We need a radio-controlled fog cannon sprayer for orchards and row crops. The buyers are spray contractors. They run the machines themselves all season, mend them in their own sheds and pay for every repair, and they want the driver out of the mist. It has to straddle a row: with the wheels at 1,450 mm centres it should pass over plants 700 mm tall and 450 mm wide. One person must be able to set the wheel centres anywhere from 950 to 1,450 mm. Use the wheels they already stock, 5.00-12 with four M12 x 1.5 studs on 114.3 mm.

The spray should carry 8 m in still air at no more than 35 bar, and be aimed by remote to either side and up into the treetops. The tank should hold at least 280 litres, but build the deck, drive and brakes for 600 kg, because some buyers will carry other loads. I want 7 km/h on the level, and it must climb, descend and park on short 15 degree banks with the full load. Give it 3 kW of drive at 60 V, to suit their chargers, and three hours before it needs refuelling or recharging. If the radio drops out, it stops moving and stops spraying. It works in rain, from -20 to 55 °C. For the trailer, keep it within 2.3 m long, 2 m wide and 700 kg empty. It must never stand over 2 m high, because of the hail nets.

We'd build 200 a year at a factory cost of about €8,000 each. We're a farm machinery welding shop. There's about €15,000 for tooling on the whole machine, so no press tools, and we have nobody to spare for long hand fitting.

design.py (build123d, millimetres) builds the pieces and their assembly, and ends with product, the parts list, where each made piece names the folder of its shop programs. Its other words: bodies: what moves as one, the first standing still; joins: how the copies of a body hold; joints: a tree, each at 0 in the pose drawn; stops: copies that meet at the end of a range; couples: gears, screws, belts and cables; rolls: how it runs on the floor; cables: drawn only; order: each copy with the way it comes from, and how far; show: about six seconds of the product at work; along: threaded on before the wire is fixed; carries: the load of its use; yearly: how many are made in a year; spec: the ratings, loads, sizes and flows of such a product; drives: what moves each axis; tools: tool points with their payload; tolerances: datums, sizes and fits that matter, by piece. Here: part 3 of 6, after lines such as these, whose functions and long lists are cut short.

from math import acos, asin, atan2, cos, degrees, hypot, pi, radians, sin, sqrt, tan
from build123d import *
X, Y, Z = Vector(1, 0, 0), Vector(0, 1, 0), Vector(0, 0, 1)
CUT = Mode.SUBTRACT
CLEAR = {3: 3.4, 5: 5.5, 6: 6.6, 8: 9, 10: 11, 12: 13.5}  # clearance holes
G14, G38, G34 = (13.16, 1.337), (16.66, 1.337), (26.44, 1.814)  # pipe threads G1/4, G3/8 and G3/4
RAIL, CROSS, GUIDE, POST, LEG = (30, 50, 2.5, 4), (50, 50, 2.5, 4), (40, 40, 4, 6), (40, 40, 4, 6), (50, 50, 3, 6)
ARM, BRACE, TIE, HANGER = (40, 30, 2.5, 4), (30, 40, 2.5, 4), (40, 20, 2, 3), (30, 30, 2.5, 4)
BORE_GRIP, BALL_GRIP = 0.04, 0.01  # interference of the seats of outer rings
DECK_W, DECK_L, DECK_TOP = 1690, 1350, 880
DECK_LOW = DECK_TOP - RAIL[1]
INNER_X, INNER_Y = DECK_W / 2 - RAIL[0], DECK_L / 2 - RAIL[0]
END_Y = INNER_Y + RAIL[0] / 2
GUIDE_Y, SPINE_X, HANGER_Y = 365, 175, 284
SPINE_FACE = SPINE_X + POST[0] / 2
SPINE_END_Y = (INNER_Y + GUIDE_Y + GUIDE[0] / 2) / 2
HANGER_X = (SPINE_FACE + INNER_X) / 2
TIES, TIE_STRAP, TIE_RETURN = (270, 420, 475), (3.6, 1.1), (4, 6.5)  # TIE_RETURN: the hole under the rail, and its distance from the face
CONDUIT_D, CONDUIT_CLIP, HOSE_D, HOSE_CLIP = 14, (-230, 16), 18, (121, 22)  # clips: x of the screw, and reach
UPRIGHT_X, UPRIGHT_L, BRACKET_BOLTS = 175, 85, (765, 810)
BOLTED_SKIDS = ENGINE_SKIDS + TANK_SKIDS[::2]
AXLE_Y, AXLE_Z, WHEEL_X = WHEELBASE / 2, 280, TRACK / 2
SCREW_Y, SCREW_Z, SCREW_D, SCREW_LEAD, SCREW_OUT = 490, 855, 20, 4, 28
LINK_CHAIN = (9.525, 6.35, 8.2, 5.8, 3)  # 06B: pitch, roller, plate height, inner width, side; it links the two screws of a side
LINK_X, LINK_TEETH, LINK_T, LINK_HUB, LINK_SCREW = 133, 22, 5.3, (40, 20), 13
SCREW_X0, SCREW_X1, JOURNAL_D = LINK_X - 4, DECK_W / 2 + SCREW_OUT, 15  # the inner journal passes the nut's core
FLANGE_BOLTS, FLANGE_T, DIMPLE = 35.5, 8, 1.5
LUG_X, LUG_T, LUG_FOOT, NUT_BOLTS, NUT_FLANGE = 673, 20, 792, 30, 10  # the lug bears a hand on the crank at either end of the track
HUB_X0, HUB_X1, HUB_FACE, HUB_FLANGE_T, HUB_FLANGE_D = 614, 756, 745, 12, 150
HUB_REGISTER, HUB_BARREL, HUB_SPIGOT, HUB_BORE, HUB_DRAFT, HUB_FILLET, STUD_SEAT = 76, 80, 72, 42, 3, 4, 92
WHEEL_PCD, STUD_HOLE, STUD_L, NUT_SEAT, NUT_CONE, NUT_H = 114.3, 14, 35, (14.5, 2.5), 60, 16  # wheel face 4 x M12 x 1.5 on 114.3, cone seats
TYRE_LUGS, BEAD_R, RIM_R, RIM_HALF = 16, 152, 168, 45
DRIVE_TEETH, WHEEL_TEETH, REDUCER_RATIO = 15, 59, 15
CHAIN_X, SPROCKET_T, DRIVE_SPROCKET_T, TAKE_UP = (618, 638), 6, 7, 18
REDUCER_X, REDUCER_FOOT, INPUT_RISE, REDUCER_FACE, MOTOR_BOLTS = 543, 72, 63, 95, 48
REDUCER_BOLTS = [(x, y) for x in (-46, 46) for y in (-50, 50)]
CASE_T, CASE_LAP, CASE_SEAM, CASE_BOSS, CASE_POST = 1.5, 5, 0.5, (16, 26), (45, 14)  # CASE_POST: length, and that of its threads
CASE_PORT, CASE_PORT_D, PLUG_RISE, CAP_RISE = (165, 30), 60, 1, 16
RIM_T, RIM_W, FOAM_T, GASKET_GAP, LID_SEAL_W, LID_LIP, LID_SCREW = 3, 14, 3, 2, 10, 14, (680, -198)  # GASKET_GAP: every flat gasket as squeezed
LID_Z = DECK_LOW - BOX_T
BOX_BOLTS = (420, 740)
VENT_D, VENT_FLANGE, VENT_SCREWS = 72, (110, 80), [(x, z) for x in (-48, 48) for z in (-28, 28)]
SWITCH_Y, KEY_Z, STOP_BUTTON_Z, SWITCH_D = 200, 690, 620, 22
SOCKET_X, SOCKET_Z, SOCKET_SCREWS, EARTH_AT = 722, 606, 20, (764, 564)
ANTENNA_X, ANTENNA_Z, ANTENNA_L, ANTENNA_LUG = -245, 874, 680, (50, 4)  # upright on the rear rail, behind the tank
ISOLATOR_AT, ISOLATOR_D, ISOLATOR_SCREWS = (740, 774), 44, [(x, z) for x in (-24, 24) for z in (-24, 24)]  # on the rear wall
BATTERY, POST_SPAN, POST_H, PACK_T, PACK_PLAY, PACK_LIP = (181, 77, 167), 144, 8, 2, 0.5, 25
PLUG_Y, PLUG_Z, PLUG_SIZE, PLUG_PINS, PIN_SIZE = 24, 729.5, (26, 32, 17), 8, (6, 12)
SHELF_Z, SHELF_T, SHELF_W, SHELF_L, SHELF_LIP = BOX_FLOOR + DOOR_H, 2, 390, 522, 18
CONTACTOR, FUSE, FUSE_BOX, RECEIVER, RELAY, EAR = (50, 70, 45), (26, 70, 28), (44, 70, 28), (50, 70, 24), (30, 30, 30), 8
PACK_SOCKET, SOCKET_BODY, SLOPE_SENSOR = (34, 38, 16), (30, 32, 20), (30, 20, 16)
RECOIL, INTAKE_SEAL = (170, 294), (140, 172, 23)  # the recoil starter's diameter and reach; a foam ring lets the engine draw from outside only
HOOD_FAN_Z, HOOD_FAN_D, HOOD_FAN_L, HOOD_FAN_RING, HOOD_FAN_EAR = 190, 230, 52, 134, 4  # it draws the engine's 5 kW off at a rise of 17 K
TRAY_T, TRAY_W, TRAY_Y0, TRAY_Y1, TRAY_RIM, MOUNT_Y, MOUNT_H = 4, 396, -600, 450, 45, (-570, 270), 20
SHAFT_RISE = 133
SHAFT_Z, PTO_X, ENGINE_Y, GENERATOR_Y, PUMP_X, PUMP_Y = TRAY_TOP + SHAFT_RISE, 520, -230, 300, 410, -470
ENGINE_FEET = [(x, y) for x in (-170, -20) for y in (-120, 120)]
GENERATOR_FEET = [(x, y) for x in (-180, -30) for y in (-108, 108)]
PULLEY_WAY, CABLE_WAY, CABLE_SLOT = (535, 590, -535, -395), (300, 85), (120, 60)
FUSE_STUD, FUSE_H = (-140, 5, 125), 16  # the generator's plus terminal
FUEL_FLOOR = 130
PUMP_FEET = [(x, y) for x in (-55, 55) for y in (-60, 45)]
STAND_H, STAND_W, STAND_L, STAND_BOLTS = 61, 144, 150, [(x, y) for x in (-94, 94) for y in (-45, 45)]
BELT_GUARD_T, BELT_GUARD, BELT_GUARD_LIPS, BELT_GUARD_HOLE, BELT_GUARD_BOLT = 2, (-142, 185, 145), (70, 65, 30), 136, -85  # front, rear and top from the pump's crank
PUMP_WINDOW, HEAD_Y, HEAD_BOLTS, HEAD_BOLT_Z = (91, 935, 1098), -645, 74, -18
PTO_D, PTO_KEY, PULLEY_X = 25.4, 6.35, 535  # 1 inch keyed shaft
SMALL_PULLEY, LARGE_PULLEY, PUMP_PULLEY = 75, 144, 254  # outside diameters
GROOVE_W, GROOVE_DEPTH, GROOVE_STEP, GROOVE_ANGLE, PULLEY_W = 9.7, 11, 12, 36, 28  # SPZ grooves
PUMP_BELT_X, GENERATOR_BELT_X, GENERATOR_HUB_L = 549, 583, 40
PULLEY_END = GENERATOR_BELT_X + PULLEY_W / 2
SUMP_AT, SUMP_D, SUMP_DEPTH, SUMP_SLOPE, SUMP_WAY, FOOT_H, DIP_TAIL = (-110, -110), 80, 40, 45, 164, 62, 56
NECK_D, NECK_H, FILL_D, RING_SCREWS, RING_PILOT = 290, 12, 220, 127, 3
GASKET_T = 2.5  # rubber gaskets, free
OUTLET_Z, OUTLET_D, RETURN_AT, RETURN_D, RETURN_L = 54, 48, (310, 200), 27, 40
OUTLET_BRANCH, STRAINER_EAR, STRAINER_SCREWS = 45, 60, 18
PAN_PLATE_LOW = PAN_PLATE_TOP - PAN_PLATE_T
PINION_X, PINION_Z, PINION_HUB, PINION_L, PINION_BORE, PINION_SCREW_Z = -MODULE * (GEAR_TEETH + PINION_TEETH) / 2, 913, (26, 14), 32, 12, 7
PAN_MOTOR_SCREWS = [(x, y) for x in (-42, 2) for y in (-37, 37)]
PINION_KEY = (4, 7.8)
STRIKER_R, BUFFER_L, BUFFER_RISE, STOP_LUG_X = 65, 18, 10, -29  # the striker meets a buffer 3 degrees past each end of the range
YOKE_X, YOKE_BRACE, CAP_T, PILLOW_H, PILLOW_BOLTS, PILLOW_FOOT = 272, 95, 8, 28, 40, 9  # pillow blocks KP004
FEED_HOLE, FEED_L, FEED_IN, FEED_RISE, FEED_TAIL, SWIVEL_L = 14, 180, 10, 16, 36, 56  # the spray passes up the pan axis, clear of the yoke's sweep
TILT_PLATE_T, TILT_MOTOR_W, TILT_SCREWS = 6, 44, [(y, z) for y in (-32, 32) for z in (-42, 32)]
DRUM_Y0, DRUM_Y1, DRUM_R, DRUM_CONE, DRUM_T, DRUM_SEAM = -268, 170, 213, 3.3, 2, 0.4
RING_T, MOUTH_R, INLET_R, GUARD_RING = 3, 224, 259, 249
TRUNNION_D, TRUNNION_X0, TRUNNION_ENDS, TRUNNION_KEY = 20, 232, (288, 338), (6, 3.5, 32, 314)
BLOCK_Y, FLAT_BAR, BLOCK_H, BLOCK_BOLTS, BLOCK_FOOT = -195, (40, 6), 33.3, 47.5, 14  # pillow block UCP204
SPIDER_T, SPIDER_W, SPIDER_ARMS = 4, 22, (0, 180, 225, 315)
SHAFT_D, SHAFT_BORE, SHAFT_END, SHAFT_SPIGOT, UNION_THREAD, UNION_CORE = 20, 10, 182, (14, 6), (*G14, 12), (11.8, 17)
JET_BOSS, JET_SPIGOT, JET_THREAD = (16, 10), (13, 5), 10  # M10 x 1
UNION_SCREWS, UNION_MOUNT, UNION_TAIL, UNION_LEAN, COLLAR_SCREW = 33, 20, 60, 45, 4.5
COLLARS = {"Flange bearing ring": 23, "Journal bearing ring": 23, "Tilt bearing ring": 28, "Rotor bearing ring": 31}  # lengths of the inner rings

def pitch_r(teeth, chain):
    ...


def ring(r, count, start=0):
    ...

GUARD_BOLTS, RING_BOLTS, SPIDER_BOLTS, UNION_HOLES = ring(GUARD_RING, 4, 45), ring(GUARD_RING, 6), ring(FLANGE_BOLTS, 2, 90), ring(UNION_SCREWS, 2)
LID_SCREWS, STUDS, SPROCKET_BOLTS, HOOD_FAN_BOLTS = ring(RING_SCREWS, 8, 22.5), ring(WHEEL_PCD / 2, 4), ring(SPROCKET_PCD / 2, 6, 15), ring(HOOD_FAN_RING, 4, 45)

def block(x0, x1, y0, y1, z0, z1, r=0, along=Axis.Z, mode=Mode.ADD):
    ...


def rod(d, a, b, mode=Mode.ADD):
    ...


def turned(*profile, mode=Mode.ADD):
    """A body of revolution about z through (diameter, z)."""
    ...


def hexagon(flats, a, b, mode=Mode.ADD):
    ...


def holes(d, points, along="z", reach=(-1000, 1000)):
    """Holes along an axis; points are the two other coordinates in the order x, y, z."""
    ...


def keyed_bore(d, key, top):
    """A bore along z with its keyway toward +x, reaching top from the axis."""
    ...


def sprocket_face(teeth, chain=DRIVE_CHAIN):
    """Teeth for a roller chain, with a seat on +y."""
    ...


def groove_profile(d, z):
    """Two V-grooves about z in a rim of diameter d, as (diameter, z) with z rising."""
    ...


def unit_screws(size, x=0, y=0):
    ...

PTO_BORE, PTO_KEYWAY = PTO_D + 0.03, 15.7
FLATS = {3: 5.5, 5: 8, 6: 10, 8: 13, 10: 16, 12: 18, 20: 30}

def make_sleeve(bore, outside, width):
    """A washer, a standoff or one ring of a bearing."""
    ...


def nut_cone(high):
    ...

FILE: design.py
def make_edge_trim():
    """Round the cable way, from the tray's underside."""
    length, width = CABLE_SLOT
    with BuildPart() as trim:
        for grow, z0, z1, mode in ((0, 0, TRAY_T, Mode.ADD), (8, -2, 0, Mode.ADD), (8, TRAY_T, TRAY_T + 2, Mode.ADD), (-4, -2, TRAY_T + 2, CUT)):
            with BuildSketch(Plane.XY.offset(z0)):
                SlotOverall(length + grow, width + grow, 90)
            extrude(amount=z1 - z0, mode=mode)
    return trim.part


def make_gland(d):
    """Drawn open; its insert closes on the leads."""
    with BuildPart() as gland:
        hexagon(d + 4, (0, 0, 0), (0, 0, 5))
        turned((0, -10), (d, -10), (d, 8), (d + 3, 8), (d + 3, 18), (d - 4, 23), (0, 23))
        holes(0.64 * d, [(0, 0)])
    return gland.part


def make_lid_gasket():
    with BuildPart() as gasket:
        add(make_sleeve(FILL_D + 2, 284, GASKET_T))
        holes(3.9, LID_SCREWS)
    return gasket.part


def make_foam_frame(length, width, strip, screws=()):
    """A strip of foam laid round an opening."""
    with BuildPart() as gasket:
        with BuildSketch():
            RectangleRounded(length + 2 * strip, width + 2 * strip, 8)
            RectangleRounded(length, width, 3, mode=CUT)
        extrude(amount=FOAM_T)
        if screws:
            holes(CLEAR[5], screws)
    return gasket.part


def make_pad(length, width, thick):
    with BuildPart() as pad:
        block(-length / 2, length / 2, -width / 2, width / 2, 0, thick)
    return pad.part


def make_intake_seal():
    """Its bevel rides over the recoil starter as the hood is let down."""
    bore, outside, thick = INTAKE_SEAL
    with BuildPart() as seal:
        turned((bore, 0), (outside, 0), (outside, thick - 8), (outside - 12, thick), (bore, thick))
    return seal.part


def make_rubber_mount():
    with BuildPart() as mount:
        turned((0, -37), (8, -37), (8, 0), (40, 0), (40, 3), (35, MOUNT_H / 2), (40, MOUNT_H - 3), (40, MOUNT_H), (8, MOUNT_H), (8, MOUNT_H - 10), (0, MOUNT_H - 10))
    return mount.part


def make_buffer():
    with BuildPart() as buffer:
        turned((0, -12), (6, -12), (6, 0), (15, 0), (15, BUFFER_L - 1), (13, BUFFER_L), (0, BUFFER_L))
    return buffer.part


def make_clip(d, wall, reach, width):
    """A P-clip: its screw stands on z, its eye lies along y, reach toward -x."""
    with BuildPart() as clip:
        rod(d + 2 * wall, (-reach, -width / 2, d / 2 + wall), (-reach, width / 2, d / 2 + wall))
        block(-reach, 7, -width / 2, width / 2, 0, 2)
        holes(d, [(-reach, d / 2 + wall)], "y")
        holes(CLEAR[5], [(0, 0)])
    return clip.part


# ---------------------------------------------------------------- bought: running gear
def make_tyre():
    crown = [(AXLE_Z - 0.25, 12), (275, 36), (260, 63), (224, 65), (216, 57), (238, 50), (256, 18)]
    with BuildPart() as lug:
        with BuildSketch(Plane.XZ):
            Polygon(*crown, *[(r, -z) for r, z in crown[::-1]], align=None)
        extrude(amount=70, both=True)
        with BuildSketch(Plane.YZ.offset(200)):
            Polygon((-14, -1), (-6, -8), (6, -6), (18, 15), (60, 70), (34, 70), (-4, 22), align=None)
        extrude(amount=90, mode=Mode.INTERSECT)
    with BuildPart() as tyre:
        with BuildSketch(Plane.XZ):
            with BuildLine():
                for s in (1, -1):
                    ThreePointArc((RIM_R, s * RIM_HALF), (205, s * 63), (243, s * 55))
                    Polyline(*[(r, s * z) for r, z in ((243, 55), (256, 36), (262, 14), (262, 0))])
                    Polyline(*[(r, s * z) for r, z in ((RIM_R, RIM_HALF), (BEAD_R, RIM_HALF), (BEAD_R, 33), (175, 38), (205, 54), (234, 46), (252, 14), (252, 0))])
            make_face()
        revolve()
        other = mirror(lug.part, Plane.XY, mode=Mode.PRIVATE)
        add([(other if k % 2 else lug.part).rotate(Axis.Z, k * 180 / TYRE_LUGS) for k in range(2 * TYRE_LUGS)])
    return tyre.part


def make_rim():
    face, lip = HUB_FACE - WHEEL_X, RIM_HALF + 3
    band = [(RIM_R, lip), (RIM_R, RIM_HALF), (BEAD_R, RIM_HALF), (BEAD_R, 30), (138, 22), (138, -12), (BEAD_R, -22), (BEAD_R, -RIM_HALF), (RIM_R, -RIM_HALF),
            (RIM_R, -lip), (BEAD_R - 3, -lip), (BEAD_R - 3, -23.5), (135, -13.5), (135, 23.5), (BEAD_R - 3, 31.5), (BEAD_R - 3, lip)]
    dish = [(HUB_SPIGOT / 2 + 0.2, face), (80, face), (92, face + 6), (104, face + 6), (122, 4), (136, 4)]
    with BuildPart() as boss:
        turned((0, 4), (34, 4), (25, 7), (0, 7))
    with BuildPart() as seat:
        turned((0, 0), (26, 0), (18, 2), (NUT_SEAT[0], 2), *[(d, NUT_SEAT[1] + z) for d, z in nut_cone(5)], (0, NUT_SEAT[1] + 5))
    with BuildPart() as rim:
        turned(*[(2 * r, z) for r, z in band])
        turned(*[(2 * r, z) for r, z in dish], *[(2 * r, z + 4) for r, z in dish[::-1]])
        with Locations([(*p, face) for p in STUDS]):  # embossed seats, which spring under the nuts
            add(boss.part)
            add(seat.part, mode=CUT)
        rod(8, (0, 141, 26), (0, 126, 46))  # valve
    return rim.part


def make_drive_sprocket():
    with BuildPart() as wheel:
        extrude(sprocket_face(DRIVE_TEETH), DRIVE_SPROCKET_T)
        rod(45, (0, 0, 0), (0, 0, CHAIN_X[1] - CHAIN_X[0]))
        keyed_bore(25, 8, 15.8)
    return wheel.part


def make_case_post():
    length, depth = CASE_POST
    with BuildPart() as post:
        hexagon(FLATS[8], Z * 0, Z * length)
        rod(8, Z * 0, Z * -depth)
        holes(8, [(0, 0)], reach=(length - depth, length))
    return post.part


def make_case_plug(rise):
    d, t = CASE_PORT_D, CASE_T
    with BuildPart() as plug:
        turned((d - 5, -2 * t), (d, -2 * t), (d + 3, -t), (d, -t), (d, 0), (d + 7, 0), (d + 7, 2), (d, 2), (d - 6, rise + 2), (0, rise + 2), (0, rise), (d - 9, rise), (d - 5, 0))
    return plug.part


def make_link_sprocket():
    with BuildPart() as wheel:
        extrude(sprocket_face(LINK_TEETH, LINK_CHAIN), LINK_T)
        rod(LINK_HUB[0], Z * 0, Z * LINK_HUB[1])
        holes(JOURNAL_D + 0.02, [(0, 0)])
        holes(6, [(0, LINK_SCREW)], "y", (0, LINK_HUB[0]))
    return wheel.part


def make_chain(size, near_teeth, far_teeth, far):
    """From a sprocket at the origin to one at far."""
    (pitch, roller, plate, inner, side_t), far = size, Vector(far)
    big, small = pitch_r(near_teeth, size), pitch_r(far_teeth, size)
    line, spread = degrees(atan2(far.Y, far.X)), degrees(acos((big - small) / far.length))

    def wrap(centre, r, teeth, a0, a1):
        seats = [90 + 360 * k / teeth for k in range(-teeth, teeth)]
        return [centre + Vector(r, 0).rotate(Axis.Z, a) for a in seats if a0 - 180 / teeth <= a <= a1 + 180 / teeth]

    def run(a, b):
        links = round((b - a).length / pitch)
        return [a + (b - a) * (k / links) for k in range(1, links)]

    first, second = wrap(Vector(), big, near_teeth, line + spread, line + 360 - spread), wrap(far, small, far_teeth, line - spread, line + spread)
    pins = first + run(first[-1], second[0]) + second + run(second[-1], first[0])
    links = list(zip(pins, pins[1:] + pins[:1]))
    with BuildSketch() as plates:
        for side, mode in ((1, Mode.ADD), (-1, CUT)):
            waists = [(a + b) / 2 + (b - a).normalized().cross(Z) * side * plate / 3 for a, b in links]
            with BuildLine():
                for k, pin in enumerate(pins):
                    ThreePointArc(waists[k - 1], pin + (links[k][1] - pins[k - 1]).normalized().cross(Z) * side * plate / 2, waists[k])
            make_face(mode=mode)
    with BuildPart() as chain:
        extrude(Plane.XY.offset(inner / 2) * plates.sketch, side_t, dir=Z)
        extrude(Plane.XY.offset(-inner / 2 - side_t) * plates.sketch, side_t, dir=Z)
        add([Solid.make_cylinder(roller / 2, inner, Plane(pin - Z * inner / 2)) for pin in pins])
    return chain.part


SHAFT_SHOULDER = CHAIN_X[0] - DRIVE_SPROCKET_T / 2 - REDUCER_X
SHAFT_TIP = SHAFT_SHOULDER + 2 * (CHAIN_X[1] - CHAIN_X[0])


def make_reducer():
    """Its origin lies on the output shaft, which runs along x."""
    with BuildPart() as case:
        block(-42, 42, -72, 72, -REDUCER_FOOT, 102, 14, Axis.X)
        block(-56, 56, -66, 66, -REDUCER_FOOT, 18 - REDUCER_FOOT, 6)
        rod(100, X * -56, X * 56)
        for z in range(48, 100, 12):
            block(-52, 52, -58, 58, z, z + 4, 6)
        rod(80, (0, 60, INPUT_RISE), (0, REDUCER_FACE - 10, INPUT_RISE))
        block(-60, 60, REDUCER_FACE - 12, REDUCER_FACE, INPUT_RISE - 60, INPUT_RISE + 60, 12, Axis.Y)
        rod(90, X * -16, X * 16, CUT)
        holes(32.1, [(0, 0)], "x", (-48, 60))
        holes(38.1, [(0, INPUT_RISE)], "y", (-62, REDUCER_FACE))
        holes(8, REDUCER_BOLTS, reach=(-REDUCER_FOOT, 15 - REDUCER_FOOT))
        holes(8, [(x, INPUT_RISE + z) for x in (-MOTOR_BOLTS, MOTOR_BOLTS) for z in (-MOTOR_BOLTS, MOTOR_BOLTS)], "y", (REDUCER_FACE - 12, REDUCER_FACE))
    return case.part


def make_reducer_shaft():
    """Along z; the crown wheel is drawn without its teeth."""
    with BuildPart() as shaft:
        turned((0, -47.9), (32, -47.9), (32, -15), (87, -15), (87, 15), (32, 15), (32, SHAFT_SHOULDER), (25, SHAFT_SHOULDER), (25, SHAFT_TIP - 0.5),
               (8, SHAFT_TIP - 0.5), (8, SHAFT_TIP - 20), (0, SHAFT_TIP - 20))
        block(10, 15.5, -4, 4, SHAFT_SHOULDER + 2, SHAFT_TIP - 2)
    return shaft.part


def make_reducer_input():
    """Along z from the motor's flange; the helical stage and the hypoid pinion are left undrawn."""
    with BuildPart() as shaft:
        rod(38, Z * -(REDUCER_FACE + 61.9), Z * -1)
        holes(19, [(0, 0)], reach=(-40, 0))
        block(0, 12.3, -3, 3, -40, 0, mode=CUT)
    return shaft.part


def make_traction_motor():
    with BuildPart() as motor:
        turned((0, 10), (106, 10), (106, 150), (104, 150), (104, 170), (0, 170))
        with PolarLocations(54, 20):
            with Locations((0, 0, 85)):
                Box(8, 3, 120)
        rod(116 + BORE_GRIP, Z * 0, Z * 170, Mode.INTERSECT)
        block(-60, 60, -60, 60, 0, 10, 12)
        block(-84, -45, -24, 24, 55, 115, 5, Axis.X)  # terminal box
        holes(CLEAR[8], [(x, y) for x in (-MOTOR_BOLTS, MOTOR_BOLTS) for y in (-MOTOR_BOLTS, MOTOR_BOLTS)], reach=(0, 10))
        holes(20.1, [(0, 0)])
        holes(65.2, [(0, 0)], reach=(29, 131))
    return motor.part


def make_motor_rotor():
    with BuildPart() as rotor:
        turned((0, -40), (19, -40), (19, -1), (20, -1), (20, 30), (64, 30), (64, 130), (20, 130), (20, 184), (16, 184), (16, 202), (0, 202))
        block(5, 12, -3, 3, -38, -4)
        block(7, 9, -8, 8, 184, 202, mode=CUT)
    return rotor.part


def make_motor_fan():
    """In the motor's coordinates."""
    with BuildPart() as fan:
        turned((0, 184), (92, 184), (92, 186), (26, 186), (26, 202), (0, 202))
        with Locations((0, 0, 195)), PolarLocations(35, 9):
            Box(30, 2, 20)
        holes(16 - BORE_GRIP, [(0, 0)])
        block(7, 9, -5, 5, 184, 202)
    return fan.part


def make_fan_cowl():
    """It grips the motor's fins, draws through its end and blows along them."""
    with BuildPart() as cowl:
        turned((116, 130), (118, 130), (118, 208), (105, 215), (0, 215), (0, 214), (104.5, 214), (116, 207.5))
        holes(10, ring(16, 6) + ring(29, 12) + ring(42, 18))
    return cowl.part


SCREW_SHOULDER = SPINE_FACE + 1 + COLLARS["Journal bearing ring"] - SCREW_X0


def make_lead_screw():
    """Tr20 x 4 along z. The thread runs out at the inner journal, which is thinner than the nut's core; the outer end has a 14 mm square for the crank."""
    length, inset = SCREW_X1 - SCREW_X0, 1 + COLLARS["Flange bearing ring"] - COLLAR_SCREW
    with BuildPart() as screw:
        turned((0, 0), (JOURNAL_D - 2, 0), (JOURNAL_D, 1), (JOURNAL_D, SCREW_SHOULDER), (SCREW_D, SCREW_SHOULDER), (SCREW_D, length - 20), (0, length - 20))
        block(-7, 7, -7, 7, length - 20, length, 1)
        # dimples for the set screws of the sprocket and the two bearings
        for d, x, shaft in ((6.2, LINK_X - LINK_T / 2 + LINK_SCREW, JOURNAL_D), (5.2, SPINE_FACE + inset, JOURNAL_D), (5.2, INNER_X - inset, SCREW_D)):
            holes(d, [(0, x - SCREW_X0)], "y", (shaft / 2 - DIMPLE, SCREW_D))
    return screw.part


def make_lead_nut():
    with BuildPart() as nut:
        block(-39, 39, -22, 22, 0, NUT_FLANGE, 12)
        turned((0, 0), (43, 0), (43, 72), (37, 75), (0, 75))
        holes(SCREW_D, [(0, 0)])
        holes(CLEAR[6], [(-NUT_BOLTS, 0), (NUT_BOLTS, 0)])
    return nut.part


def make_flange_bearing():
    with BuildPart() as housing:
        with BuildSketch():
            Circle(24)
            with Locations((-FLANGE_BOLTS, 0), (FLANGE_BOLTS, 0)):
                Circle(10)
            Polygon((-38, -9.6), (-8, -22), (8, -22), (38, -9.6), (38, 9.6), (8, 22), (-8, 22), (-38, 9.6), align=None)
        extrude(amount=FLANGE_T)
        turned((0, 0), (48, 0), (45, 15), (0, 15))
        holes(28.1, [(0, 0)])
        holes(CLEAR[8], [(-FLANGE_BOLTS, 0), (FLANGE_BOLTS, 0)])
    return housing.part


def pillow_block(height, bolts, d, foot, width, outside):
    """Its origin lies on the shaft, which runs along z; the foot (length, width, height) is toward -y."""
    with BuildPart() as housing:
        block(-foot[0] / 2, foot[0] / 2, -height, foot[2] - height, -foot[1] / 2, foot[1] / 2, 6, Axis.Y)
        block(-outside / 2 + 3, outside / 2 - 3, -height, 0, -width / 3, width / 3)
        turned((0, -width / 2 + 2), (outside - 14, -width / 2 + 2), (outside - 12, -width / 2), (outside - 4, -width / 2), (outside, -width / 4),
               (outside, width / 4), (outside - 4, width / 2), (outside - 12, width / 2), (outside - 14, width / 2 - 2), (0, width / 2 - 2))
        holes(28.1, [(0, 0)])
        holes(CLEAR[d], [(-bolts, 0), (bolts, 0)], "y")
    return housing.part


def make_tilt_bearing():
    return pillow_block(PILLOW_H, PILLOW_BOLTS, 8, (100, 20, PILLOW_FOOT), 20, 54)


def make_rotor_bearing():
    return pillow_block(BLOCK_H, BLOCK_BOLTS, 10, (127, 38, BLOCK_FOOT), 22, 64)


def make_battery():
    l, w, h = BATTERY
    with BuildPart() as battery:
        block(-l / 2, l / 2, -w / 2, w / 2, 0, h, 4)
        chamfer(battery.faces().sort_by(Axis.Z)[0].edges(), 2)
        for x in (-POST_SPAN / 2, POST_SPAN / 2):
            rod(12, (x, 0, h), (x, 0, h + POST_H))
    return battery.part


def make_unit(size, fins=0):
    """A cased unit with an ear at each end and its terminals on top."""
    w, l, h = size
    with BuildPart() as unit:
        block(-w / 2, w / 2, -l / 2, l / 2, 0, h - 6, 3)
        block(-w / 2, w / 2, -l / 2 - 2 * EAR, l / 2 + 2 * EAR, 0, 2, 4)
        block(-w / 2 + 4, w / 2 - 4, -l / 2 + 4, l / 2 - 4 if not fins else 0, h - 6, h)
        for k in range(fins):
            x = (k + 0.5) * w / fins - w / 2
            block(x - 1, x + 1, 6, l / 2 - 4, h - 6, h)
        holes(CLEAR[5], unit_screws(size))
    return unit.part


def make_pack_plug():
    """Along z from the tray's end; its pins enter the socket as the tray slides home."""
    (l, w, h), (d, long) = PLUG_SIZE, PIN_SIZE
    with BuildPart() as plug:
        block(-w / 2, w / 2, -h / 2, h / 2, 0, l, 2)
        for x in (-PLUG_PINS, PLUG_PINS):
            rod(d, (x, 0, l), (x, 0, l + long))
        chamfer(plug.edges().group_by(Axis.Z)[-1], 2)
        holes(5, [(-PLUG_PINS, 0), (PLUG_PINS, 0)], reach=(0, 12))
    return plug.part


def make_pack_socket():
    """Screwed on the shelf, it hangs through it; its contacts float 2 each way."""
    (w, l, h), (d, long) = SOCKET_BODY, PIN_SIZE
    with BuildPart() as socket:
        add(make_unit(PACK_SOCKET))
        block(-w / 2, w / 2, -l / 2, l / 2, -h - SHELF_T, 0, 3)
        holes(d, [(y, PLUG_Z - SHELF_Z - SHELF_T) for y in (-PLUG_PINS, PLUG_PINS)], "x", (-w / 2, long + 1 - w / 2))
    return socket.part


def make_lid_post():
    high = LID_Z - SHELF_Z - SHELF_T
    with BuildPart() as post:
        hexagon(8, Z * 0, Z * high)
        for reach in ((0, 14), (high - 14, high)):
            holes(5, [(0, 0)], reach=reach)
    return post.part


def make_isolator():
    """Along z from the wall, with its two studs inside."""
    with BuildPart() as switch:
        block(-30, 30, -30, 30, 0, 4, 5)
        turned((0, -38), (ISOLATOR_D, -38), (ISOLATOR_D, 14), (36, 18), (0, 18))
        block(-22, 22, -5, 5, 18, 34, 4)
        for x in (-10, 10):
            rod(8, (x, 0, -52), (x, 0, -38))
        holes(CLEAR[5], ISOLATOR_SCREWS)
    return switch.part


def make_hood_fan():
    """Along z from the cover, which it draws through; the impeller is drawn standing."""
    r, long = HOOD_FAN_D / 2, HOOD_FAN_L
    with BuildPart() as fan:
        for x, y in HOOD_FAN_BOLTS:
            rod(34, (x, y, 0), (x, y, HOOD_FAN_EAR))
        rod(HOOD_FAN_D + 8, Z * 0, Z * long)
        holes(HOOD_FAN_D, [(0, 0)])
        rod(90, Z * 4, Z * long)
        with Locations((0, 0, long - 1.5)), PolarLocations(0, 4, 22.5, 180):
            Box(HOOD_FAN_D + 4, 5, 3)
        add([make_sleeve(d, d + 6, 2).moved(Pos(0, 0, long - 2.5)) for d in range(104, HOOD_FAN_D, 20)])
        add([Rot(0, 0, 360 * k / 7) * Pos(40, 0, 16) * Rot(25, 0, 0) * Solid.make_box(r - 46, 40, 2, Plane((0, -20, -1))) for k in range(7)])
        holes(CLEAR[6], HOOD_FAN_BOLTS)
    return fan.part


def make_vent(depth=35):
    """A rain hood along z from the wall, open toward -y."""
    (w, h), half = VENT_FLANGE, VENT_D / 2 + 5
    with BuildPart() as vent:
        block(-w / 2, w / 2, -h / 2, h / 2, 0, 2, 4)
        block(-half, half, -h / 2, h / 2, 0, depth)
        chamfer(vent.faces().sort_by(Axis.Z)[-1].edges().sort_by(Axis.Y)[-1], 10)
        with BuildSketch(Plane.YZ):
            Polygon((-h, 2), (h / 2 - 2, 2), (h / 2 - 2, depth - 11), (h / 2 - 11, depth - 2), (-h, depth - 2), align=None)
        extrude(amount=half - 2, both=True, mode=CUT)
        holes(VENT_D, [(0, 0)], reach=(0, 2))
        holes(CLEAR[5], VENT_SCREWS)
    return vent.part


def make_box_fan():
    """In its rain hood; the impeller is drawn standing, and the filter mat left off."""
    with BuildPart() as fan:
        add(make_vent(60))
        block(-VENT_D / 2 - 4, VENT_D / 2 + 4, -VENT_FLANGE[1] / 2, VENT_FLANGE[1] / 2 - 1, 1, 27)
        holes(VENT_D, [(0, 0)], reach=(0, 27))
        rod(32, Z * 0, Z * 26)
        block(-VENT_D / 2 - 1, VENT_D / 2 + 1, -3, 3, 0, 3)
        add([Rot(0, 0, 360 * k / 7) * Pos(24, 0, 15) * Rot(40, 0, 0) * Solid.make_box(20, 18, 1.5, Plane((-10, -9, -0.75))) for k in range(7)])
    return fan.part


def make_stop_button():
    with BuildPart() as button:
        turned((0, -40), (21, -40), (21, -14), (SWITCH_D, -14), (SWITCH_D, 0), (30, 0), (30, 9), (20, 9), (20, 16), (40, 16), (40, 24), (30, 29), (12, 31), (0, 31))
    return button.part


def make_key_switch():
    with BuildPart() as switch:
        turned((0, -40), (21, -40), (21, -14), (SWITCH_D, -14), (SWITCH_D, 0), (30, 0), (28, 10), (0, 10))
        block(-11, 11, -1.2, 1.2, 9, 34, 4, Axis.Y)
    return switch.part


def make_antenna():
    with BuildPart() as antenna:
        turned((0, -14), (SWITCH_D, -14), (SWITCH_D, 0), (30, 0), (28, 12), (12, 22), (9, 110), (4, 120), (3, ANTENNA_L), (0, ANTENNA_L))
    return antenna.part


def make_panel_nut(d):
    with BuildPart() as nut:
        hexagon(d + 5, (0, 0, 0), (0, 0, 5))
        holes(d, [(0, 0)])
    return nut.part


def make_charge_socket():
    with BuildPart() as socket:
        with BuildSketch():
            Ellipse(28, 17)
        extrude(amount=3)
        rod(23.6, Z * -18, Z * 8)
        holes(18, [(0, 0)], reach=(0, 8))
        holes(CLEAR[5], [(-SOCKET_SCREWS, 0), (SOCKET_SCREWS, 0)])
    return socket.part


def make_pan_motor():
    """Its origin is where the output shaft leaves the gearbox."""
    with BuildPart() as motor:
        block(-52, 20, -48, 48, -100, 0, 10)
        rod(46, (-16, 30, -77), (-16, 110, -77))
        holes(PINION_BORE + 0.1, [(0, 0)], reach=(-40, 0))
        holes(5, PAN_MOTOR_SCREWS, reach=(-10, 0))
    return motor.part


def make_pan_motor_shaft():
    tip = PINION_Z + PINION_L - PAN_PLATE_LOW
    with BuildPart() as shaft:
        rod(PINION_BORE, Z * -39.9, Z * tip)
        block(-7, -5, -6, 6, PINION_Z - PAN_PLATE_LOW, tip, mode=CUT)
        block(4, PINION_KEY[1] - 0.3, -PINION_KEY[0] / 2, PINION_KEY[0] / 2, tip - PINION_L + 2, tip - 2)
    return shaft.part


def make_tilt_motor():
    """Along z from its face on the plate; the motor hangs toward -y."""
    with BuildPart() as motor:
        block(-41, 41, -52, 41, 0, TILT_MOTOR_W, 9)
        rod(42, (14, -50, TILT_MOTOR_W / 2), (14, -150, TILT_MOTOR_W / 2))
        holes(34.1, [(0, 0)])
        holes(68, [(0, 0)], reach=(13.95, 30.05))
        holes(CLEAR[6], TILT_SCREWS)
    return motor.part


def make_tilt_motor_hub():
    with BuildPart() as hub:
        rod(34, Z * 1, Z * TILT_MOTOR_W)
        rod(66, Z * 14, Z * 30)  # worm wheel, without its teeth
        keyed_bore(TRUNNION_D, TRUNNION_KEY[0], 12.8)
    return hub.part


# ---------------------------------------------------------------- bought: engine, generator and pump
def make_engine():
    """A bore of 100 and a stroke of 79. Its origin is where the crankshaft leaves the crankcase."""
    with BuildPart() as cylinder:
        block(-157, -33, 60, 275, -62, 62, 20, Axis.Y)
        for y in range(125, 270, 14):
            block(-177, -13, y, y + 4, -78, 78, 20, Axis.Y)
        block(-150, -40, 275, 320, -46, 46, 25, Axis.Y)
    with BuildPart() as engine:
        block(-190, 0, -105, 105, -120, 40, 25, Axis.X)
        rod(210, X * -190, X * 0)
        block(-185, -5, -135, 135, -SHAFT_RISE, 15 - SHAFT_RISE, 10)
        rod(250, X * -268, X * -190)  # blower housing
        rod(RECOIL[0], X * -RECOIL[1], X * -268)  # recoil starter; the cooling air enters by its louvres
        add(cylinder.part.rotate(Axis.X, 25))
        rod(70, (-195, -100, 70), (-65, -100, 70))  # starter motor
        rod(36, (-170, -135, 90), (-100, -135, 90))  # its solenoid
        for x in (-180, -50):
            block(x, x + 25, -55, -5, 50, FUEL_FLOOR)  # fuel tank posts
        rod(36, (-55, 195, 110), (-55, 195, 190))  # exhaust
        rod(44, (-160, 195, 100), (-160, 195, 190))  # carburettor
        holes(CLEAR[10], ENGINE_FEET, reach=(-SHAFT_RISE, -100))
        holes(30.1, [(0, 0)], "x", (-150, 0))
        holes(8, [(BELT_GUARD_BOLT, 0)], "x", (-16, 0))
    return engine.part


def power_shaft(shoulder):
    """Along z from the crankcase's face, with its key."""
    tip = PULLEY_END - PTO_X - 1
    with BuildPart() as shaft:
        turned((0, -149.9), (30, -149.9), (30, shoulder), (PTO_D, shoulder), (PTO_D, tip), (8, tip), (8, tip - 20), (0, tip - 20))
        block(9, PTO_KEYWAY - 0.2, -PTO_KEY / 2, PTO_KEY / 2, shoulder + 3, tip - 3)
    return shaft.part


def make_crankshaft():
    return power_shaft(PULLEY_X - PTO_X)


def make_generator_rotor():
    return power_shaft(PULLEY_END - GENERATOR_HUB_L - PTO_X)


def make_fuel_tank():
    """In the engine's coordinates."""
    with BuildPart() as tank:
        for z, w, l in ((178, 210, 146), (229, 230, 166), (428, 226, 162), (446, 190, 126)):
            with BuildSketch(Plane((-116, -52, z))):
                RectangleRounded(w, l, 22)
        loft(ruled=True)
        block(-221, -11, -215, 21, FUEL_FLOOR, 200, 22)  # with this part under the hood it holds 11 L
        block(-238, 6, -142, 38, 229, 233, 26)  # seam
        rod(110, (-125, -50, 440), (-125, -50, 450))
    return tank.part


def make_fuel_cap():
    with BuildPart() as cap:
        turned((0, 0), (56, 0), (56, 4), (80, 4), (80, 13), (66, 18), (0, 18))
        holes(14, ring(43, 10))
    return cap.part


def make_muffler():
    """With its heat guard, in the engine's coordinates."""
    with BuildPart() as muffler:
        block(-118, 2, 140, 300, 190, 296, 14)
        chamfer(muffler.faces().sort_by(Axis.Z)[-1].edges(), 10)
        with BuildSketch(Plane.YZ.offset(2)):
            with Locations((220, 250)):
                with GridLocations(46, 12, 3, 6):
                    SlotOverall(34, 6)
        extrude(amount=-3, mode=CUT)
        holes(8, [(x, y) for x in range(-98, -10, 16) for y in (165, 200, 240, 275)], reach=(292, 300))
        holes(24, [(-58, 250)], "y", (270, 300))  # outlet
    return muffler.part


def make_air_cleaner():
    with BuildPart() as cleaner:
        block(-230, -128, 140, 300, 190, 290, 18)
        chamfer(cleaner.faces().sort_by(Axis.Z)[-1].edges(), 12)
    return cleaner.part


def make_generator():
    with BuildPart() as generator:
        rod(170, X * -215, X * 0)
        for x in range(-195, -15, 16):
            rod(190, X * x, X * (x + 5))
        block(-195, -15, -122, 122, -SHAFT_RISE, 12 - SHAFT_RISE, 10)
        block(-190, -20, -55, 55, -125, -50)
        block(-200, -110, -45, 45, 70, 125, 6)  # terminal box
        holes(8, [FUSE_STUD[:2]], reach=(FUSE_STUD[2] - 12, FUSE_STUD[2]))
        holes(CLEAR[10], GENERATOR_FEET, reach=(-SHAFT_RISE, -100))
        holes(30.1, [(0, 0)], "x", (-150, 0))
    return generator.part


def make_generator_fuse():
    with BuildPart() as fuse:
        block(-11, 11, -50, 10, 0, FUSE_H, 4)
        holes(CLEAR[8], [(0, 0)])
    return fuse.part


def make_belt(d0, d1, span):
    """Two joined SPZ belts round pulleys at the origin and at x = span."""
    def outline(out):
        r0, r1 = d0 / 2 + out, d1 / 2 + out
        n = Vector(1, 0).rotate(Axis.Z, degrees(acos((r0 - r1) / span)))
        a, b, flip = n * r0, X * span + n * r1, lambda p: (p.X, -p.Y)
        with BuildLine() as path:
            Line(a, b)
            ThreePointArc(b, (span + r1, 0), flip(b))
            Line(flip(b), flip(a))
            ThreePointArc(flip(a), (-r0, 0), a)
        return path.wire(), a, n

    path, start, out = outline(0)
    depth, half = 8, GROOVE_W / 2
    floor = half - depth * tan(radians(GROOVE_ANGLE / 2))
    ribs = [p for c in (-GROOVE_STEP / 2, GROOVE_STEP / 2) for p in ((0.6, c - half), (0, c - half), (-depth, c - floor), (-depth, c + floor), (0, c + half), (0.6, c + half))]
    section = Face(Wire.make_polygon([start + out * r + Z * z for r, z in ribs[1:-1] + [(2.5, ribs[-1][1]), (2.5, ribs[0][1])]]))
    with BuildPart() as belt:
        sweep(section, path)
    return belt.part


def make_pump():
    """The crankcase; its origin is the middle of the crank, which runs along x."""
    nose, foot = HEAD_Y - PUMP_Y, STAND_H - SHAFT_RISE
    with BuildPart() as pump:
        block(-75, 75, -70, 65, -52, 60, 32, Axis.X)
        block(-66, 66, nose, -60, -26, 28, 12, Axis.Y)
        block(-83, 83, nose, nose + 16, -28, 28, 6, Axis.Y)
        rod(80, X * -86, X * 90)
        rod(50, X * 90, X * 112)
        rod(28, (0, 10, 55), (0, 10, 82))  # oil filler
        for x, y in PUMP_FEET:
            rod(22, (x, y, foot), (x, y, -20))
        holes(8, PUMP_FEET, reach=(foot, foot + 18))
        holes(8, [(-HEAD_BOLTS, HEAD_BOLT_Z), (HEAD_BOLTS, HEAD_BOLT_Z)], "y", (nose, nose + 16))
        holes(28.1, [(0, 0)], "x", (-70, 120))
    return pump.part


CLUTCH_FACE = PUMP_BELT_X - PUMP_X + PULLEY_W / 2


def make_pump_crank():
    with BuildPart() as crank:
        turned((0, -69.9), (28, -69.9), (28, 116), (22, 116), (22, CLUTCH_FACE - 1), (8, CLUTCH_FACE - 1), (8, CLUTCH_FACE - 20), (0, CLUTCH_FACE - 20))
        block(7, 13.5, -3, 3, 119, CLUTCH_FACE - 4)
    return crank.part


def make_clutch_coil():
    with BuildPart() as coil:
        turned((50 - BORE_GRIP, 90), (125, 90), (125, 115.5), (50 - BORE_GRIP, 115.5))
    return coil.part


def make_clutch_pulley():
    back = CLUTCH_FACE - PULLEY_W
    with BuildPart() as wheel:
        turned((0, 116), (130, 116), (130, back + 10), (PUMP_PULLEY - 32, back + 10), (PUMP_PULLEY - 32, back), (PUMP_PULLEY, back),
               *groove_profile(PUMP_PULLEY, back + PULLEY_W / 2), (PUMP_PULLEY, CLUTCH_FACE), (PUMP_PULLEY - 32, CLUTCH_FACE),
               (PUMP_PULLEY - 32, back + 18), (50, back + 18), (50, CLUTCH_FACE), (0, CLUTCH_FACE))
        holes(38, ring(88, 6))
        keyed_bore(22, 6, 13.8)
    return wheel.part


# Pump head and its fittings, from the middle of its joint face
GALLERY_Y, GALLERY_Z, BOSS_TOP, REGULATOR_X, CHAMBER_X, GAUGE_X, COCKS_X = -42, 23, 46, -57, 11, 73, (-14, 42)
TAILS = {"delivery": (-40, 30, 12), "bypass": (-8, 55, 19), "suction": (32, 85, 25)}  # x and y of the hose tails, and bore of their hoses
TAIL_Z, TAIL_X, GALLERY_END, PORTS = -50, -78, 90, {REGULATOR_X: G38, CHAMBER_X: G38, GAUGE_X: G14}

def make_pump_head():
    with BuildPart() as suction:
        turned((0, -82), (22, -82), (38, -48), (40, 0), (38, 52), (22, 86), (0, 86))
    with BuildPart() as head:
        block(-70, 70, -42, 0, -26, 26, 14, Axis.Y)
        add(suction.part.moved(Pos(0, -54, -22) * Rot(0, 90, 0)))
        rod(32, (-70, GALLERY_Y, GALLERY_Z), (GALLERY_END, GALLERY_Y, GALLERY_Z))
        for x in (-HEAD_BOLTS, HEAD_BOLTS):
            rod(20, (x, -70, HEAD_BOLT_Z), (x, 0, HEAD_BOLT_Z))
            hexagon(22, (x, -20, HEAD_BOLT_Z), (x, -11, HEAD_BOLT_Z))  # the nut that holds the cylinder block
        rod(33, (-8, -88, -22), (-8, -54, -22))  # spare suction port, shut inside
        for x in PORTS:
            rod(24, (x, GALLERY_Y, GALLERY_Z), (x, GALLERY_Y, BOSS_TOP))
        for x in (*COCKS_X, REGULATOR_X):
            hexagon(22, (x, GALLERY_Y - 30, GALLERY_Z - 2), (x, GALLERY_Y, GALLERY_Z - 2))
            rod(13, (x, GALLERY_Y - 44, GALLERY_Z - 2), (x, GALLERY_Y - 30, GALLERY_Z - 2))
        for x in COCKS_X:
            rod(12, (x, GALLERY_Y - 22, GALLERY_Z), (x, GALLERY_Y - 22, GALLERY_Z + 12))
            rod(5, (x, GALLERY_Y - 22, GALLERY_Z), (x, GALLERY_Y - 22, GALLERY_Z + 18))
        block(-52, 48, -30, -4, TAIL_Z - 13, -20, 8, Axis.Y)
        for x, y, bore in TAILS.values():
            rod(bore, (x, -10, TAIL_Z), (x, y + bore / 2 + 1, TAIL_Z))
            rod(bore - 1, (TAIL_X, y, TAIL_Z), (x, y, TAIL_Z))
            holes(bore - 5, [(y, TAIL_Z)], "x", (TAIL_X, x))
        holes(23, [(-8, -22)], "y", (-88, -58))
        holes(12, [(GALLERY_Y, GALLERY_Z)], "x", (-64, GALLERY_END))
        holes(G38[0], [(GALLERY_Y, GALLERY_Z)], "x", (GALLERY_END - 10, GALLERY_END))
        for x, (d, _) in PORTS.items():
            holes(d, [(x, GALLERY_Y)], reach=(BOSS_TOP - 12, BOSS_TOP))
            holes(8, [(x, GALLERY_Y)], reach=(GALLERY_Z, BOSS_TOP))
        holes(CLEAR[8], [(-HEAD_BOLTS, HEAD_BOLT_Z), (HEAD_BOLTS, HEAD_BOLT_Z)], "y")
        holes(17, [(-HEAD_BOLTS, HEAD_BOLT_Z), (HEAD_BOLTS, HEAD_BOLT_Z)], "y", (-90, -70))
    return head.part


def make_air_chamber():
    with BuildPart() as chamber:
        hexagon(22, (0, 0, 0), (0, 0, 8))
        with Locations((0, 0, 8)):
            Cylinder(39, 112, align=(Align.CENTER, Align.CENTER, Align.MIN))
        rims = chamber.edges().filter_by(GeomType.CIRCLE).sort_by(Axis.Z)
        fillet(rims[-1], 20)
        fillet(chamber.edges().filter_by(GeomType.CIRCLE).sort_by(Axis.Z)[0], 9)
        rod(G38[0], Z * -10, Z * 0)
    return chamber.part


def make_regulator():
    with BuildPart() as body:
        turned((0, -10), (G38[0], -10), (G38[0], 0), (28, 0), (28, 26), (18, 32), (18, 92), (10, 92), (10, 102), (0, 102))
        rod(7, (-25, 0, 40), (25, 0, 40))
    return body.part


def make_regulator_knob():
    with BuildPart() as knob:
        turned((0, 0), (34, 0), (38, 4), (38, 11), (16, 13), (16, 19), (50, 20), (52, 34), (42, 40), (0, 40))
        holes(10, ring(29, 8), reach=(18, 42))
        holes(10, [(0, 0)], reach=(0, 10))
    return knob.part


def make_relief_lever():
    """A loop on the regulator's cross pin."""
    with BuildPart() as lever:
        with BuildSketch(Plane(origin=(0, 0, 40), x_dir=X, z_dir=(0, -0.5, 0.87))):
            with Locations((0, -22)):
                SlotOverall(96, 50, 90)
                SlotOverall(84, 38, 90, mode=CUT)
            with Locations((0, 26)):
                Rectangle(60, 40, mode=CUT)
        extrude(amount=5, both=True)
        for s in (1, -1):
            rod(15, (s * 18, 0, 40), (s * 26, 0, 40))
        holes(7, [(0, 40)], "x")
    return lever.part


def make_gauge():
    with BuildPart() as gauge:
        rod(G14[0], Z * -10, Z * 0)
        hexagon(15, Z * 0, Z * 7)
        rod(44, (0, -12, 27), (0, 10, 27))
        holes(37, [(0, 27)], "y", (-12, -6))
    return gauge.part


def make_gauge_dial():
    with BuildPart() as dial:
        rod(37, (0, -10, 27), (0, -6, 27))
        with BuildSketch(Plane.XZ.offset(10)):
            with Locations((0, 27)), PolarLocations(15, 13, -45, 270, endpoint=True):
                Rectangle(4, 0.8)
        extrude(amount=-0.3, mode=CUT)
        rod(2, (-4, -10.5, 23), (8, -10.5, 35))
    return dial.part


def make_cock_handle():
    with BuildPart() as handle:
        rod(9, (0, 0, 0), (0, 0, 8))
        block(-28, 6, -4, 4, 7, 13, 3)
        holes(5, [(0, 0)], reach=(0, 6))
    return handle.part


def make_gallery_plug():
    with BuildPart() as plug:
        hexagon(28, (0, 0, 0), (0, 0, 10))
        rod(G38[0], Z * -8, Z * 0)
    return plug.part


# ---------------------------------------------------------------- bought: tank fittings and cannon
def make_lid_ring():
    with BuildPart() as collar:
        turned((FILL_D, 0), (286, 0), (286, 4), (280, 4), (280, 26), (240, 26), (240, 4), (FILL_D, 4))
        holes(4.3, LID_SCREWS)
        holes(10, LID_SCREWS, reach=(4, 26))
    return collar.part


def make_tank_lid():
    with BuildPart() as lid:
        turned((280, 5), (300, 5), (300, 30), (290, 37), (140, 42), (12, 42), (12, 38), (140, 38), (270, 33), (270, 26), (280, 26))
        holes(16, ring(155, 24), reach=(10, 40))
    return lid.part


def make_lid_vent():
    with BuildPart() as vent:
        turned((124, 42), (132, 42), (128, 54), (60, 56), (0, 56), (0, 53), (60, 53), (122, 51))
        rod(12 + BORE_GRIP, Z * 38, Z * 54)
        holes(8, [(0, 0)], reach=(38, 50))
        holes(4, [(0, 46)], "x")
    return vent.part


def make_fill_basket():
    with BuildPart() as basket:
        turned((0, -180), (170, -180), (FILL_D - 2, 4), (FILL_D + 18, 4), (FILL_D + 18, 7), (FILL_D - 6, 7), (167, -178), (0, -178))
        holes(12, ring(60, 12) + ring(30, 6), reach=(-181, -177))
    return basket.part


def make_tank_outlet():
    """Along z from the tank's wall: a drain spout behind a shut ball, and the suction branch with its cock; inside, a tail for the hose to the sump."""
    with BuildPart() as outlet:
        turned((0, -DIP_TAIL), (25, -DIP_TAIL), (25, -24), (OUTLET_D, -24), (OUTLET_D, 0), (66, 0), (66, 7), (56, 7), (56, 75), (62, 79), (62, 120), (56, 124), (56, 200), (0, 200))
        with Locations((0, 0, OUTLET_BRANCH)):
            rod(36, (0, 0, 0), (55, 0, 0))
            rod(24, (55, 0, 0), (85, 0, 0))
            rod(10, (42, 0, 0), (42, 26, 0))
            block(14, 50, 24, 30, -5, 5, 3, Axis.Y)
        holes(21, [(0, 0)], reach=(-DIP_TAIL, 0))
        holes(38, [(0, 0)], reach=(-20, 85))
        holes(47, [(0, 0)], reach=(115, 200))
        holes(20, [(0, OUTLET_BRANCH)], "x", (0, 85))
    return outlet.part


def make_back_nut(d=OUTLET_D, flats=56):
    with BuildPart() as nut:
        hexagon(flats, (0, 0, 0), (0, 0, 12))
        holes(d, [(0, 0)])
    return nut.part


def make_return_tail():
    """Along z from its gasket; the whole bypass passes its bore at 6 m/s."""
    with BuildPart() as tail:
        turned((0, -24), (G34[0], -24), (G34[0], 0), (42, 0), (42, 4), (19, 4), (19, 26), (21, 26), (19, 33), (21, 33), (19, RETURN_L), (0, RETURN_L))
        hexagon(30, Z * 4, Z * 12)
        holes(15, [(0, 0)])
    return tail.part


def make_drain_cock():
    """Along z from its gasket; its ball is shut."""
    with BuildPart() as cock:
        turned((0, -20), (G34[0], -20), (G34[0], 0), (42, 0), (42, 4), (28, 4), (28, 14), (36, 18), (36, 42), (24, 46), (24, 62), (0, 62))
        hexagon(30, Z * 4, Z * 12)
        rod(10, (0, 0, 30), (26, 0, 30))
        block(24, 30, -22, 22, 25, 35, 3, Axis.X)
        holes(18, [(0, 0)], reach=(-20, 22))
        holes(18, [(0, 0)], reach=(38, 62))
    return cock.part


def make_suction_foot():
    """It is the drain cock's back nut, and draws through four windows just above the sump's floor; its tail points along -y."""
    with BuildPart() as foot:
        hexagon(36, Z * 0, Z * 10)
        turned((0, 10), (36, 10), (36, 26), (28, 32), (28, FOOT_H + 14), (0, FOOT_H + 14))
        rod(25, (0, 0, FOOT_H), (0, -40, FOOT_H))
        holes(G34[0], [(0, 0)], reach=(0, 25))
        holes(21, [(0, 0)], reach=(0, FOOT_H + 11))
        holes(21, [(0, FOOT_H)], "y", (-40, 0))
        for along in "xy":
            holes(13, [(0, 17.5)], along)
    return foot.part


def make_feed_elbow():
    """It stands on the yoke bar; its hose tail points along y."""
    with BuildPart() as elbow:
        block(-9.5, 9.5, -9.5, 9.5, 0, FEED_RISE + 8, 3)
        rod(11, (0, 0, FEED_RISE), (0, FEED_TAIL, FEED_RISE))
        holes(G14[0], [(0, 0)], reach=(0, FEED_IN + 1))
        holes(8, [(0, 0)], reach=(0, FEED_RISE + 4.5))
        holes(8, [(0, FEED_RISE)], "y", (0, FEED_TAIL))
    return elbow.part


def make_feed_swivel():
    """Along z from the spindle's foot, where it draws the pipe tight; the half that stands with the hose is drawn in one with it."""
    with BuildPart() as swivel:
        hexagon(19, Z * 0, Z * 12)
        turned((0, 12), (24, 12), (24, SWIVEL_L - 22), (11, SWIVEL_L - 22), (11, SWIVEL_L), (0, SWIVEL_L))
        holes(G14[0], [(0, 0)], reach=(0, 16))
        holes(8, [(0, 0)])
    return swivel.part


def make_strainer():
    """Its origin lies on its axis, level with the ear's underside."""
    with BuildPart() as strainer:
        turned((0, -110), (44, -110), (56, -96), (56, -14), (64, -14), (64, 0), (58, 0), (58, 40), (40, 44), (0, 44))
        block(-STRAINER_EAR - 10, 0, -27, 27, 0, 4, 5)
        rod(24, (-62, 0, 22), (62, 0, 22))
        holes(48, [(0, 0)], reach=(-92, 36))
        holes(20, [(0, 22)], "x")
        holes(CLEAR[5], [(-STRAINER_EAR, s * STRAINER_SCREWS) for s in (-1, 1)])
    return strainer.part


def make_fan_guard():
    with BuildPart() as guard:
        rod(84, (0, 0, 0), (0, 0, RING_T))
        for x, y in GUARD_BOLTS + ring(234, 4):
            rod(2.8, (0, 0, RING_T / 2), (x, y, RING_T / 2))
        for x, y in GUARD_BOLTS:
            rod(16, (x, y, 0), (x, y, RING_T))
        add([Solid.revolve(Face(Wire.make_polygon([(r + u, 0, 3.4 + v) for u, v in ring(1.4, 4)])), 360, Axis.Z) for r in range(52, 240, 12)])
        holes(CLEAR[6], GUARD_BOLTS)
        holes(30, [(0, 0)])
        holes(CLEAR[5], UNION_HOLES)
        holes(19, SPIDER_BOLTS)
    return guard.part


UNION_FACE = DRUM_Y1 + SPIDER_T + RING_T + UNION_MOUNT - SHAFT_END


def make_union():
    """Along z from the shaft's end; the hose tail leans from x. It rides on its spindle, and two rubber mounts keep it from turning."""
    with BuildPart() as body:
        rod(34, Z * UNION_FACE, Z * (UNION_TAIL + 12))
        block(-11, 11, -UNION_SCREWS - 8, UNION_SCREWS + 8, UNION_FACE, UNION_FACE + 5, 8)
        tail = Z * UNION_TAIL, Z * UNION_TAIL + X.rotate(Axis.Z, UNION_LEAN) * 42
        rod(11, *tail)
        holes(16.05, [(0, 0)], reach=(0, UNION_TAIL - 8))
        holes(8, [(0, 0)], reach=(0, UNION_TAIL + 5))
        rod(7, *tail, CUT)
        holes(CLEAR[5], [(0, -UNION_SCREWS), (0, UNION_SCREWS)], reach=(0, 40))
    return body.part


def make_union_mount():
    with BuildPart() as mount:
        turned((0, -10), (5, -10), (5, 0), (15, 0), (15, UNION_MOUNT), (5, UNION_MOUNT), (5, UNION_MOUNT - 9), (0, UNION_MOUNT - 9))
    return mount.part


def make_union_spindle():
    """Its hexagon stands free behind the guard, open to a spanner from above and below."""
    with BuildPart() as spindle:
        hexagon(19, (0, 0, 0), (0, 0, 10))
        turned((0, -10), (UNION_THREAD[0], -10), (UNION_THREAD[0], 1), (16, 1), (16, UNION_TAIL - 8), (0, UNION_TAIL - 8))
        holes(8, [(0, 0)])
    return spindle.part


def make_nozzle():
    with BuildPart() as nozzle:
        hexagon(14, (0, 0, 0), (0, 0, 6))
        turned((0, -7), (JET_THREAD, -7), (JET_THREAD, 1), (12, 1), (11, 10), (0, 10))
        holes(6, [(0, 0)], reach=(-7, 7))
        holes(2.5, [(0, 0)])
    return nozzle.part


# ---------------------------------------------------------------- where each copy goes, and in what order
PLACES, BODIES, JOINS, JOINTS, COUPLES, STOPS, DRIVES, WHEELS = {}, {"deck": []}, [], [], [], [], [], []
LOCKED = ", thread lock"


def at(x, y, z, up=Z, along=None):
    """A place: the piece's z lies along up, its x along along."""
    return Plane(origin=(x, y, z), x_dir=along or (Y if abs(up.X) > 0.99 else X), z_dir=up).location


def numbers(vector):
    return [round(v, 4) for v in vector]


class Bench:
    """Steps of assembly in one frame; a bench can be taken onto another as a group."""

    def __init__(self, name, body, frame=Location()):
        self.name, self.body, self.frame, self.steps = name, body, frame, []

    def point(self, *p):
        return numbers((self.frame * Pos(*p)).position)

    def way(self, v):
        return numbers((self.frame * Pos(v)).position - self.frame.position)

    def step(self, names, way, travel, **words):
        self.steps.append({"put": names, **({"from": self.way(way), "travel": travel} if way else {}), **words})

    def add(self, piece, places, body=None, **joins):
        names = []
        for place in places if isinstance(places, list) else [places]:
            PLACES.setdefault(piece, []).append(self.frame * place)
            names.append(f"{piece}-{len(PLACES[piece])}")
        BODIES.setdefault(body or self.body, []).extend(names)
        JOINS.extend([name, other, kind] for kind, others in joins.items() for other in others for name in names)
        return names

    def put(self, piece, places, way=None, travel=60, body=None, **joins):
        names = self.add(piece, places, body, **joins)
        self.step(list(names), way, travel)
        return names

    def also(self, piece, places, body=None, **joins):
        """Another part of the unit that was put last."""
        names = self.add(piece, places, body, **joins)
        self.steps[-1]["put"] += names
        return names

    def screw(self, piece, points, way, travel=None):
        """Screws or nuts that come from way and seat at these points."""
        length = float(piece.removesuffix(LOCKED).rpartition("x")[2]) if "x" in piece else 12
        return self.put(piece, [at(*p, way) for p in points], way, travel or length + 4)

    def bolt(self, d, length, points, way, grip):
        """Through bolts with lock nuts behind."""
        self.screw(f"Bolt M{d}x{length}", points, way)
        self.screw(f"Lock nut M{d}", [Vector(p) - way * grip for p in points], -way, length - grip + 2)

    def sleeve(self, piece, points, way, tube):
        """Crush sleeves, pushed in flush with these points and welded."""
        self.put(piece, [at(*p, X if way.Z else Z, -way) for p in points], way, 45, weld=tube)

    def jammed(self, name, screw, nut, seat, nut_seat, way):
        """A screw with its jam nut run on beforehand."""
        pair = Bench(name, self.body, self.frame)
        pair.screw(screw, [seat], way)
        pair.screw(nut, [nut_seat], -way, float(screw.rpartition("x")[2]))
        self.take(pair, way, 25)

    def collar(self, piece, place, body=None, dimple=0, shaft=SHAFT_D, length=5):
        """The inner ring of the bearing that was put last; gives the step that tightens its set screw."""
        self.also(piece, place, body)
        seat, out = place * at(shaft / 2 - dimple + length, 0, COLLARS[piece] - COLLAR_SCREW, X), (place * Pos(X)).position - place.position
        return lambda bench, *onward: bench.step(bench.add(f"Set screw M5x{length}" + LOCKED, seat, body), None, 0, path=[bench.way(v) for v in (out * 30, *onward)])

    def take(self, other, way, travel):
        self.steps.append({"group": other.name, "steps": other.steps})
        self.step(["@" + other.name], way, travel)

    def joint(self, name, kind, on, spot, axis, **words):
        JOINTS.append({"name": name, "type": kind, "on": on, "moves": name, "at": self.point(*spot), "axis": self.way(axis), **words})


SIDES = {"right": Location(), "left": Rot(0, 0, 180)}
main = Bench("sprayer", "deck")


def build_deck():
    mid, rails = DECK_TOP - RAIL[1] / 2, {}
    cross = main.put("Cross tube", at(0, 0, mid))
    for e in (-1, 1):
        y = e * (GUIDE_Y - GUIDE[0] / 2 + CROSS[0] / 2) / 2
        spines = main.put("Spine", [at(s * SPINE_X, y, DECK_LOW + POST[1] / 2, along=Y) for s in (1, -1)], Z, weld=cross)
        guide = main.put("Guide", at(0, e * GUIDE_Y, DECK_LOW + GUIDE[1] / 2), Z, weld=spines)
        ends = main.put("End spine", [at(s * SPINE_X, e * SPINE_END_Y, DECK_LOW + POST[1] / 2, along=Y * e) for s in (1, -1)], Z, weld=guide)
        hanger = main.put("Hanger", at(HANGER_X, e * HANGER_Y, DECK_LOW + HANGER[1] / 2), Z, weld=spines[:1])
        main.sleeve("Rail sleeve", [(x, e * HANGER_Y, DECK_LOW + HANGER[1]) for x in BOX_BOLTS], Z, hanger)
        for s, tube in zip((1, -1), ends):
            main.sleeve("Spine sleeve", [(s * SPINE_FACE, e * SCREW_Y + b, SCREW_Z) for b in (-FLANGE_BOLTS, FLANGE_BOLTS)], X * s, [tube])
        rails[e] = guide, ends, hanger
    guides = cross + rails[-1][0] + rails[1][0]
    sides = main.put("Side rail", at(INNER_X + RAIL[0] / 2, 0, mid, along=Y), X, weld=guides + rails[-1][2] + rails[1][2])
    sides += main.put("Side rail", at(-INNER_X - RAIL[0] / 2, 0, mid, along=-Y), -X, weld=guides)
    front = main.put("End rail", at(0, -END_Y, mid), -Y, weld=sides + rails[-1][1])
    rear = main.put("End rail", at(0, END_Y, mid, -Z), Y, weld=sides + rails[1][1])
    for s, rail in zip((1, -1), sides):
        main.sleeve("Rail sleeve", [(s * DECK_W / 2, e * SCREW_Y + b, SCREW_Z) for e in (-1, 1) for b in (-FLANGE_BOLTS, FLANGE_BOLTS)], X * s, [rail])
        upright = main.put("Upright", at(s * UPRIGHT_X, -END_Y, DECK_LOW - UPRIGHT_L / 2, -X, Z), -Z, weld=front)
        main.sleeve("Upright sleeve", [(s * UPRIGHT_X, -DECK_L / 2, z) for z in BRACKET_BOLTS], -Y, upright)
    main.put("Antenna lug", at(ANTENNA_X, INNER_Y - ANTENNA_LUG[0] / 2, ANTENNA_Z - ANTENNA_LUG[1]), -Y, 20, weld=rear)
    for y, rail in ((-END_Y, front), (END_Y, rear)):
        main.put("Rivet nut", [at(x, y, DECK_TOP, -Z) for x in BOLTED_SKIDS], Z, 20, crimp=rail)
    main.step(main.add("Cable tie", [at(x, -DECK_L / 2, DECK_LOW) for x in TIES], tie=front), None, 0, in_place="tied")
    main.put("Conduit clip", at(CONDUIT_CLIP[0], 0, DECK_LOW, -Z, Y), -Z, 20)
    main.screw("Pan screw M5x12" + LOCKED, [(CONDUIT_CLIP[0], 0, DECK_LOW - 2)], -Z)
    return {(side, e): (sides[k], rails[e * s][1][k]) for k, (side, s) in enumerate((("right", 1), ("left", -1))) for e in (-1, 1)}


def end_name(side, e):
    return f"{side} {'front' if (e < 0) == (side == 'right') else 'rear'}"
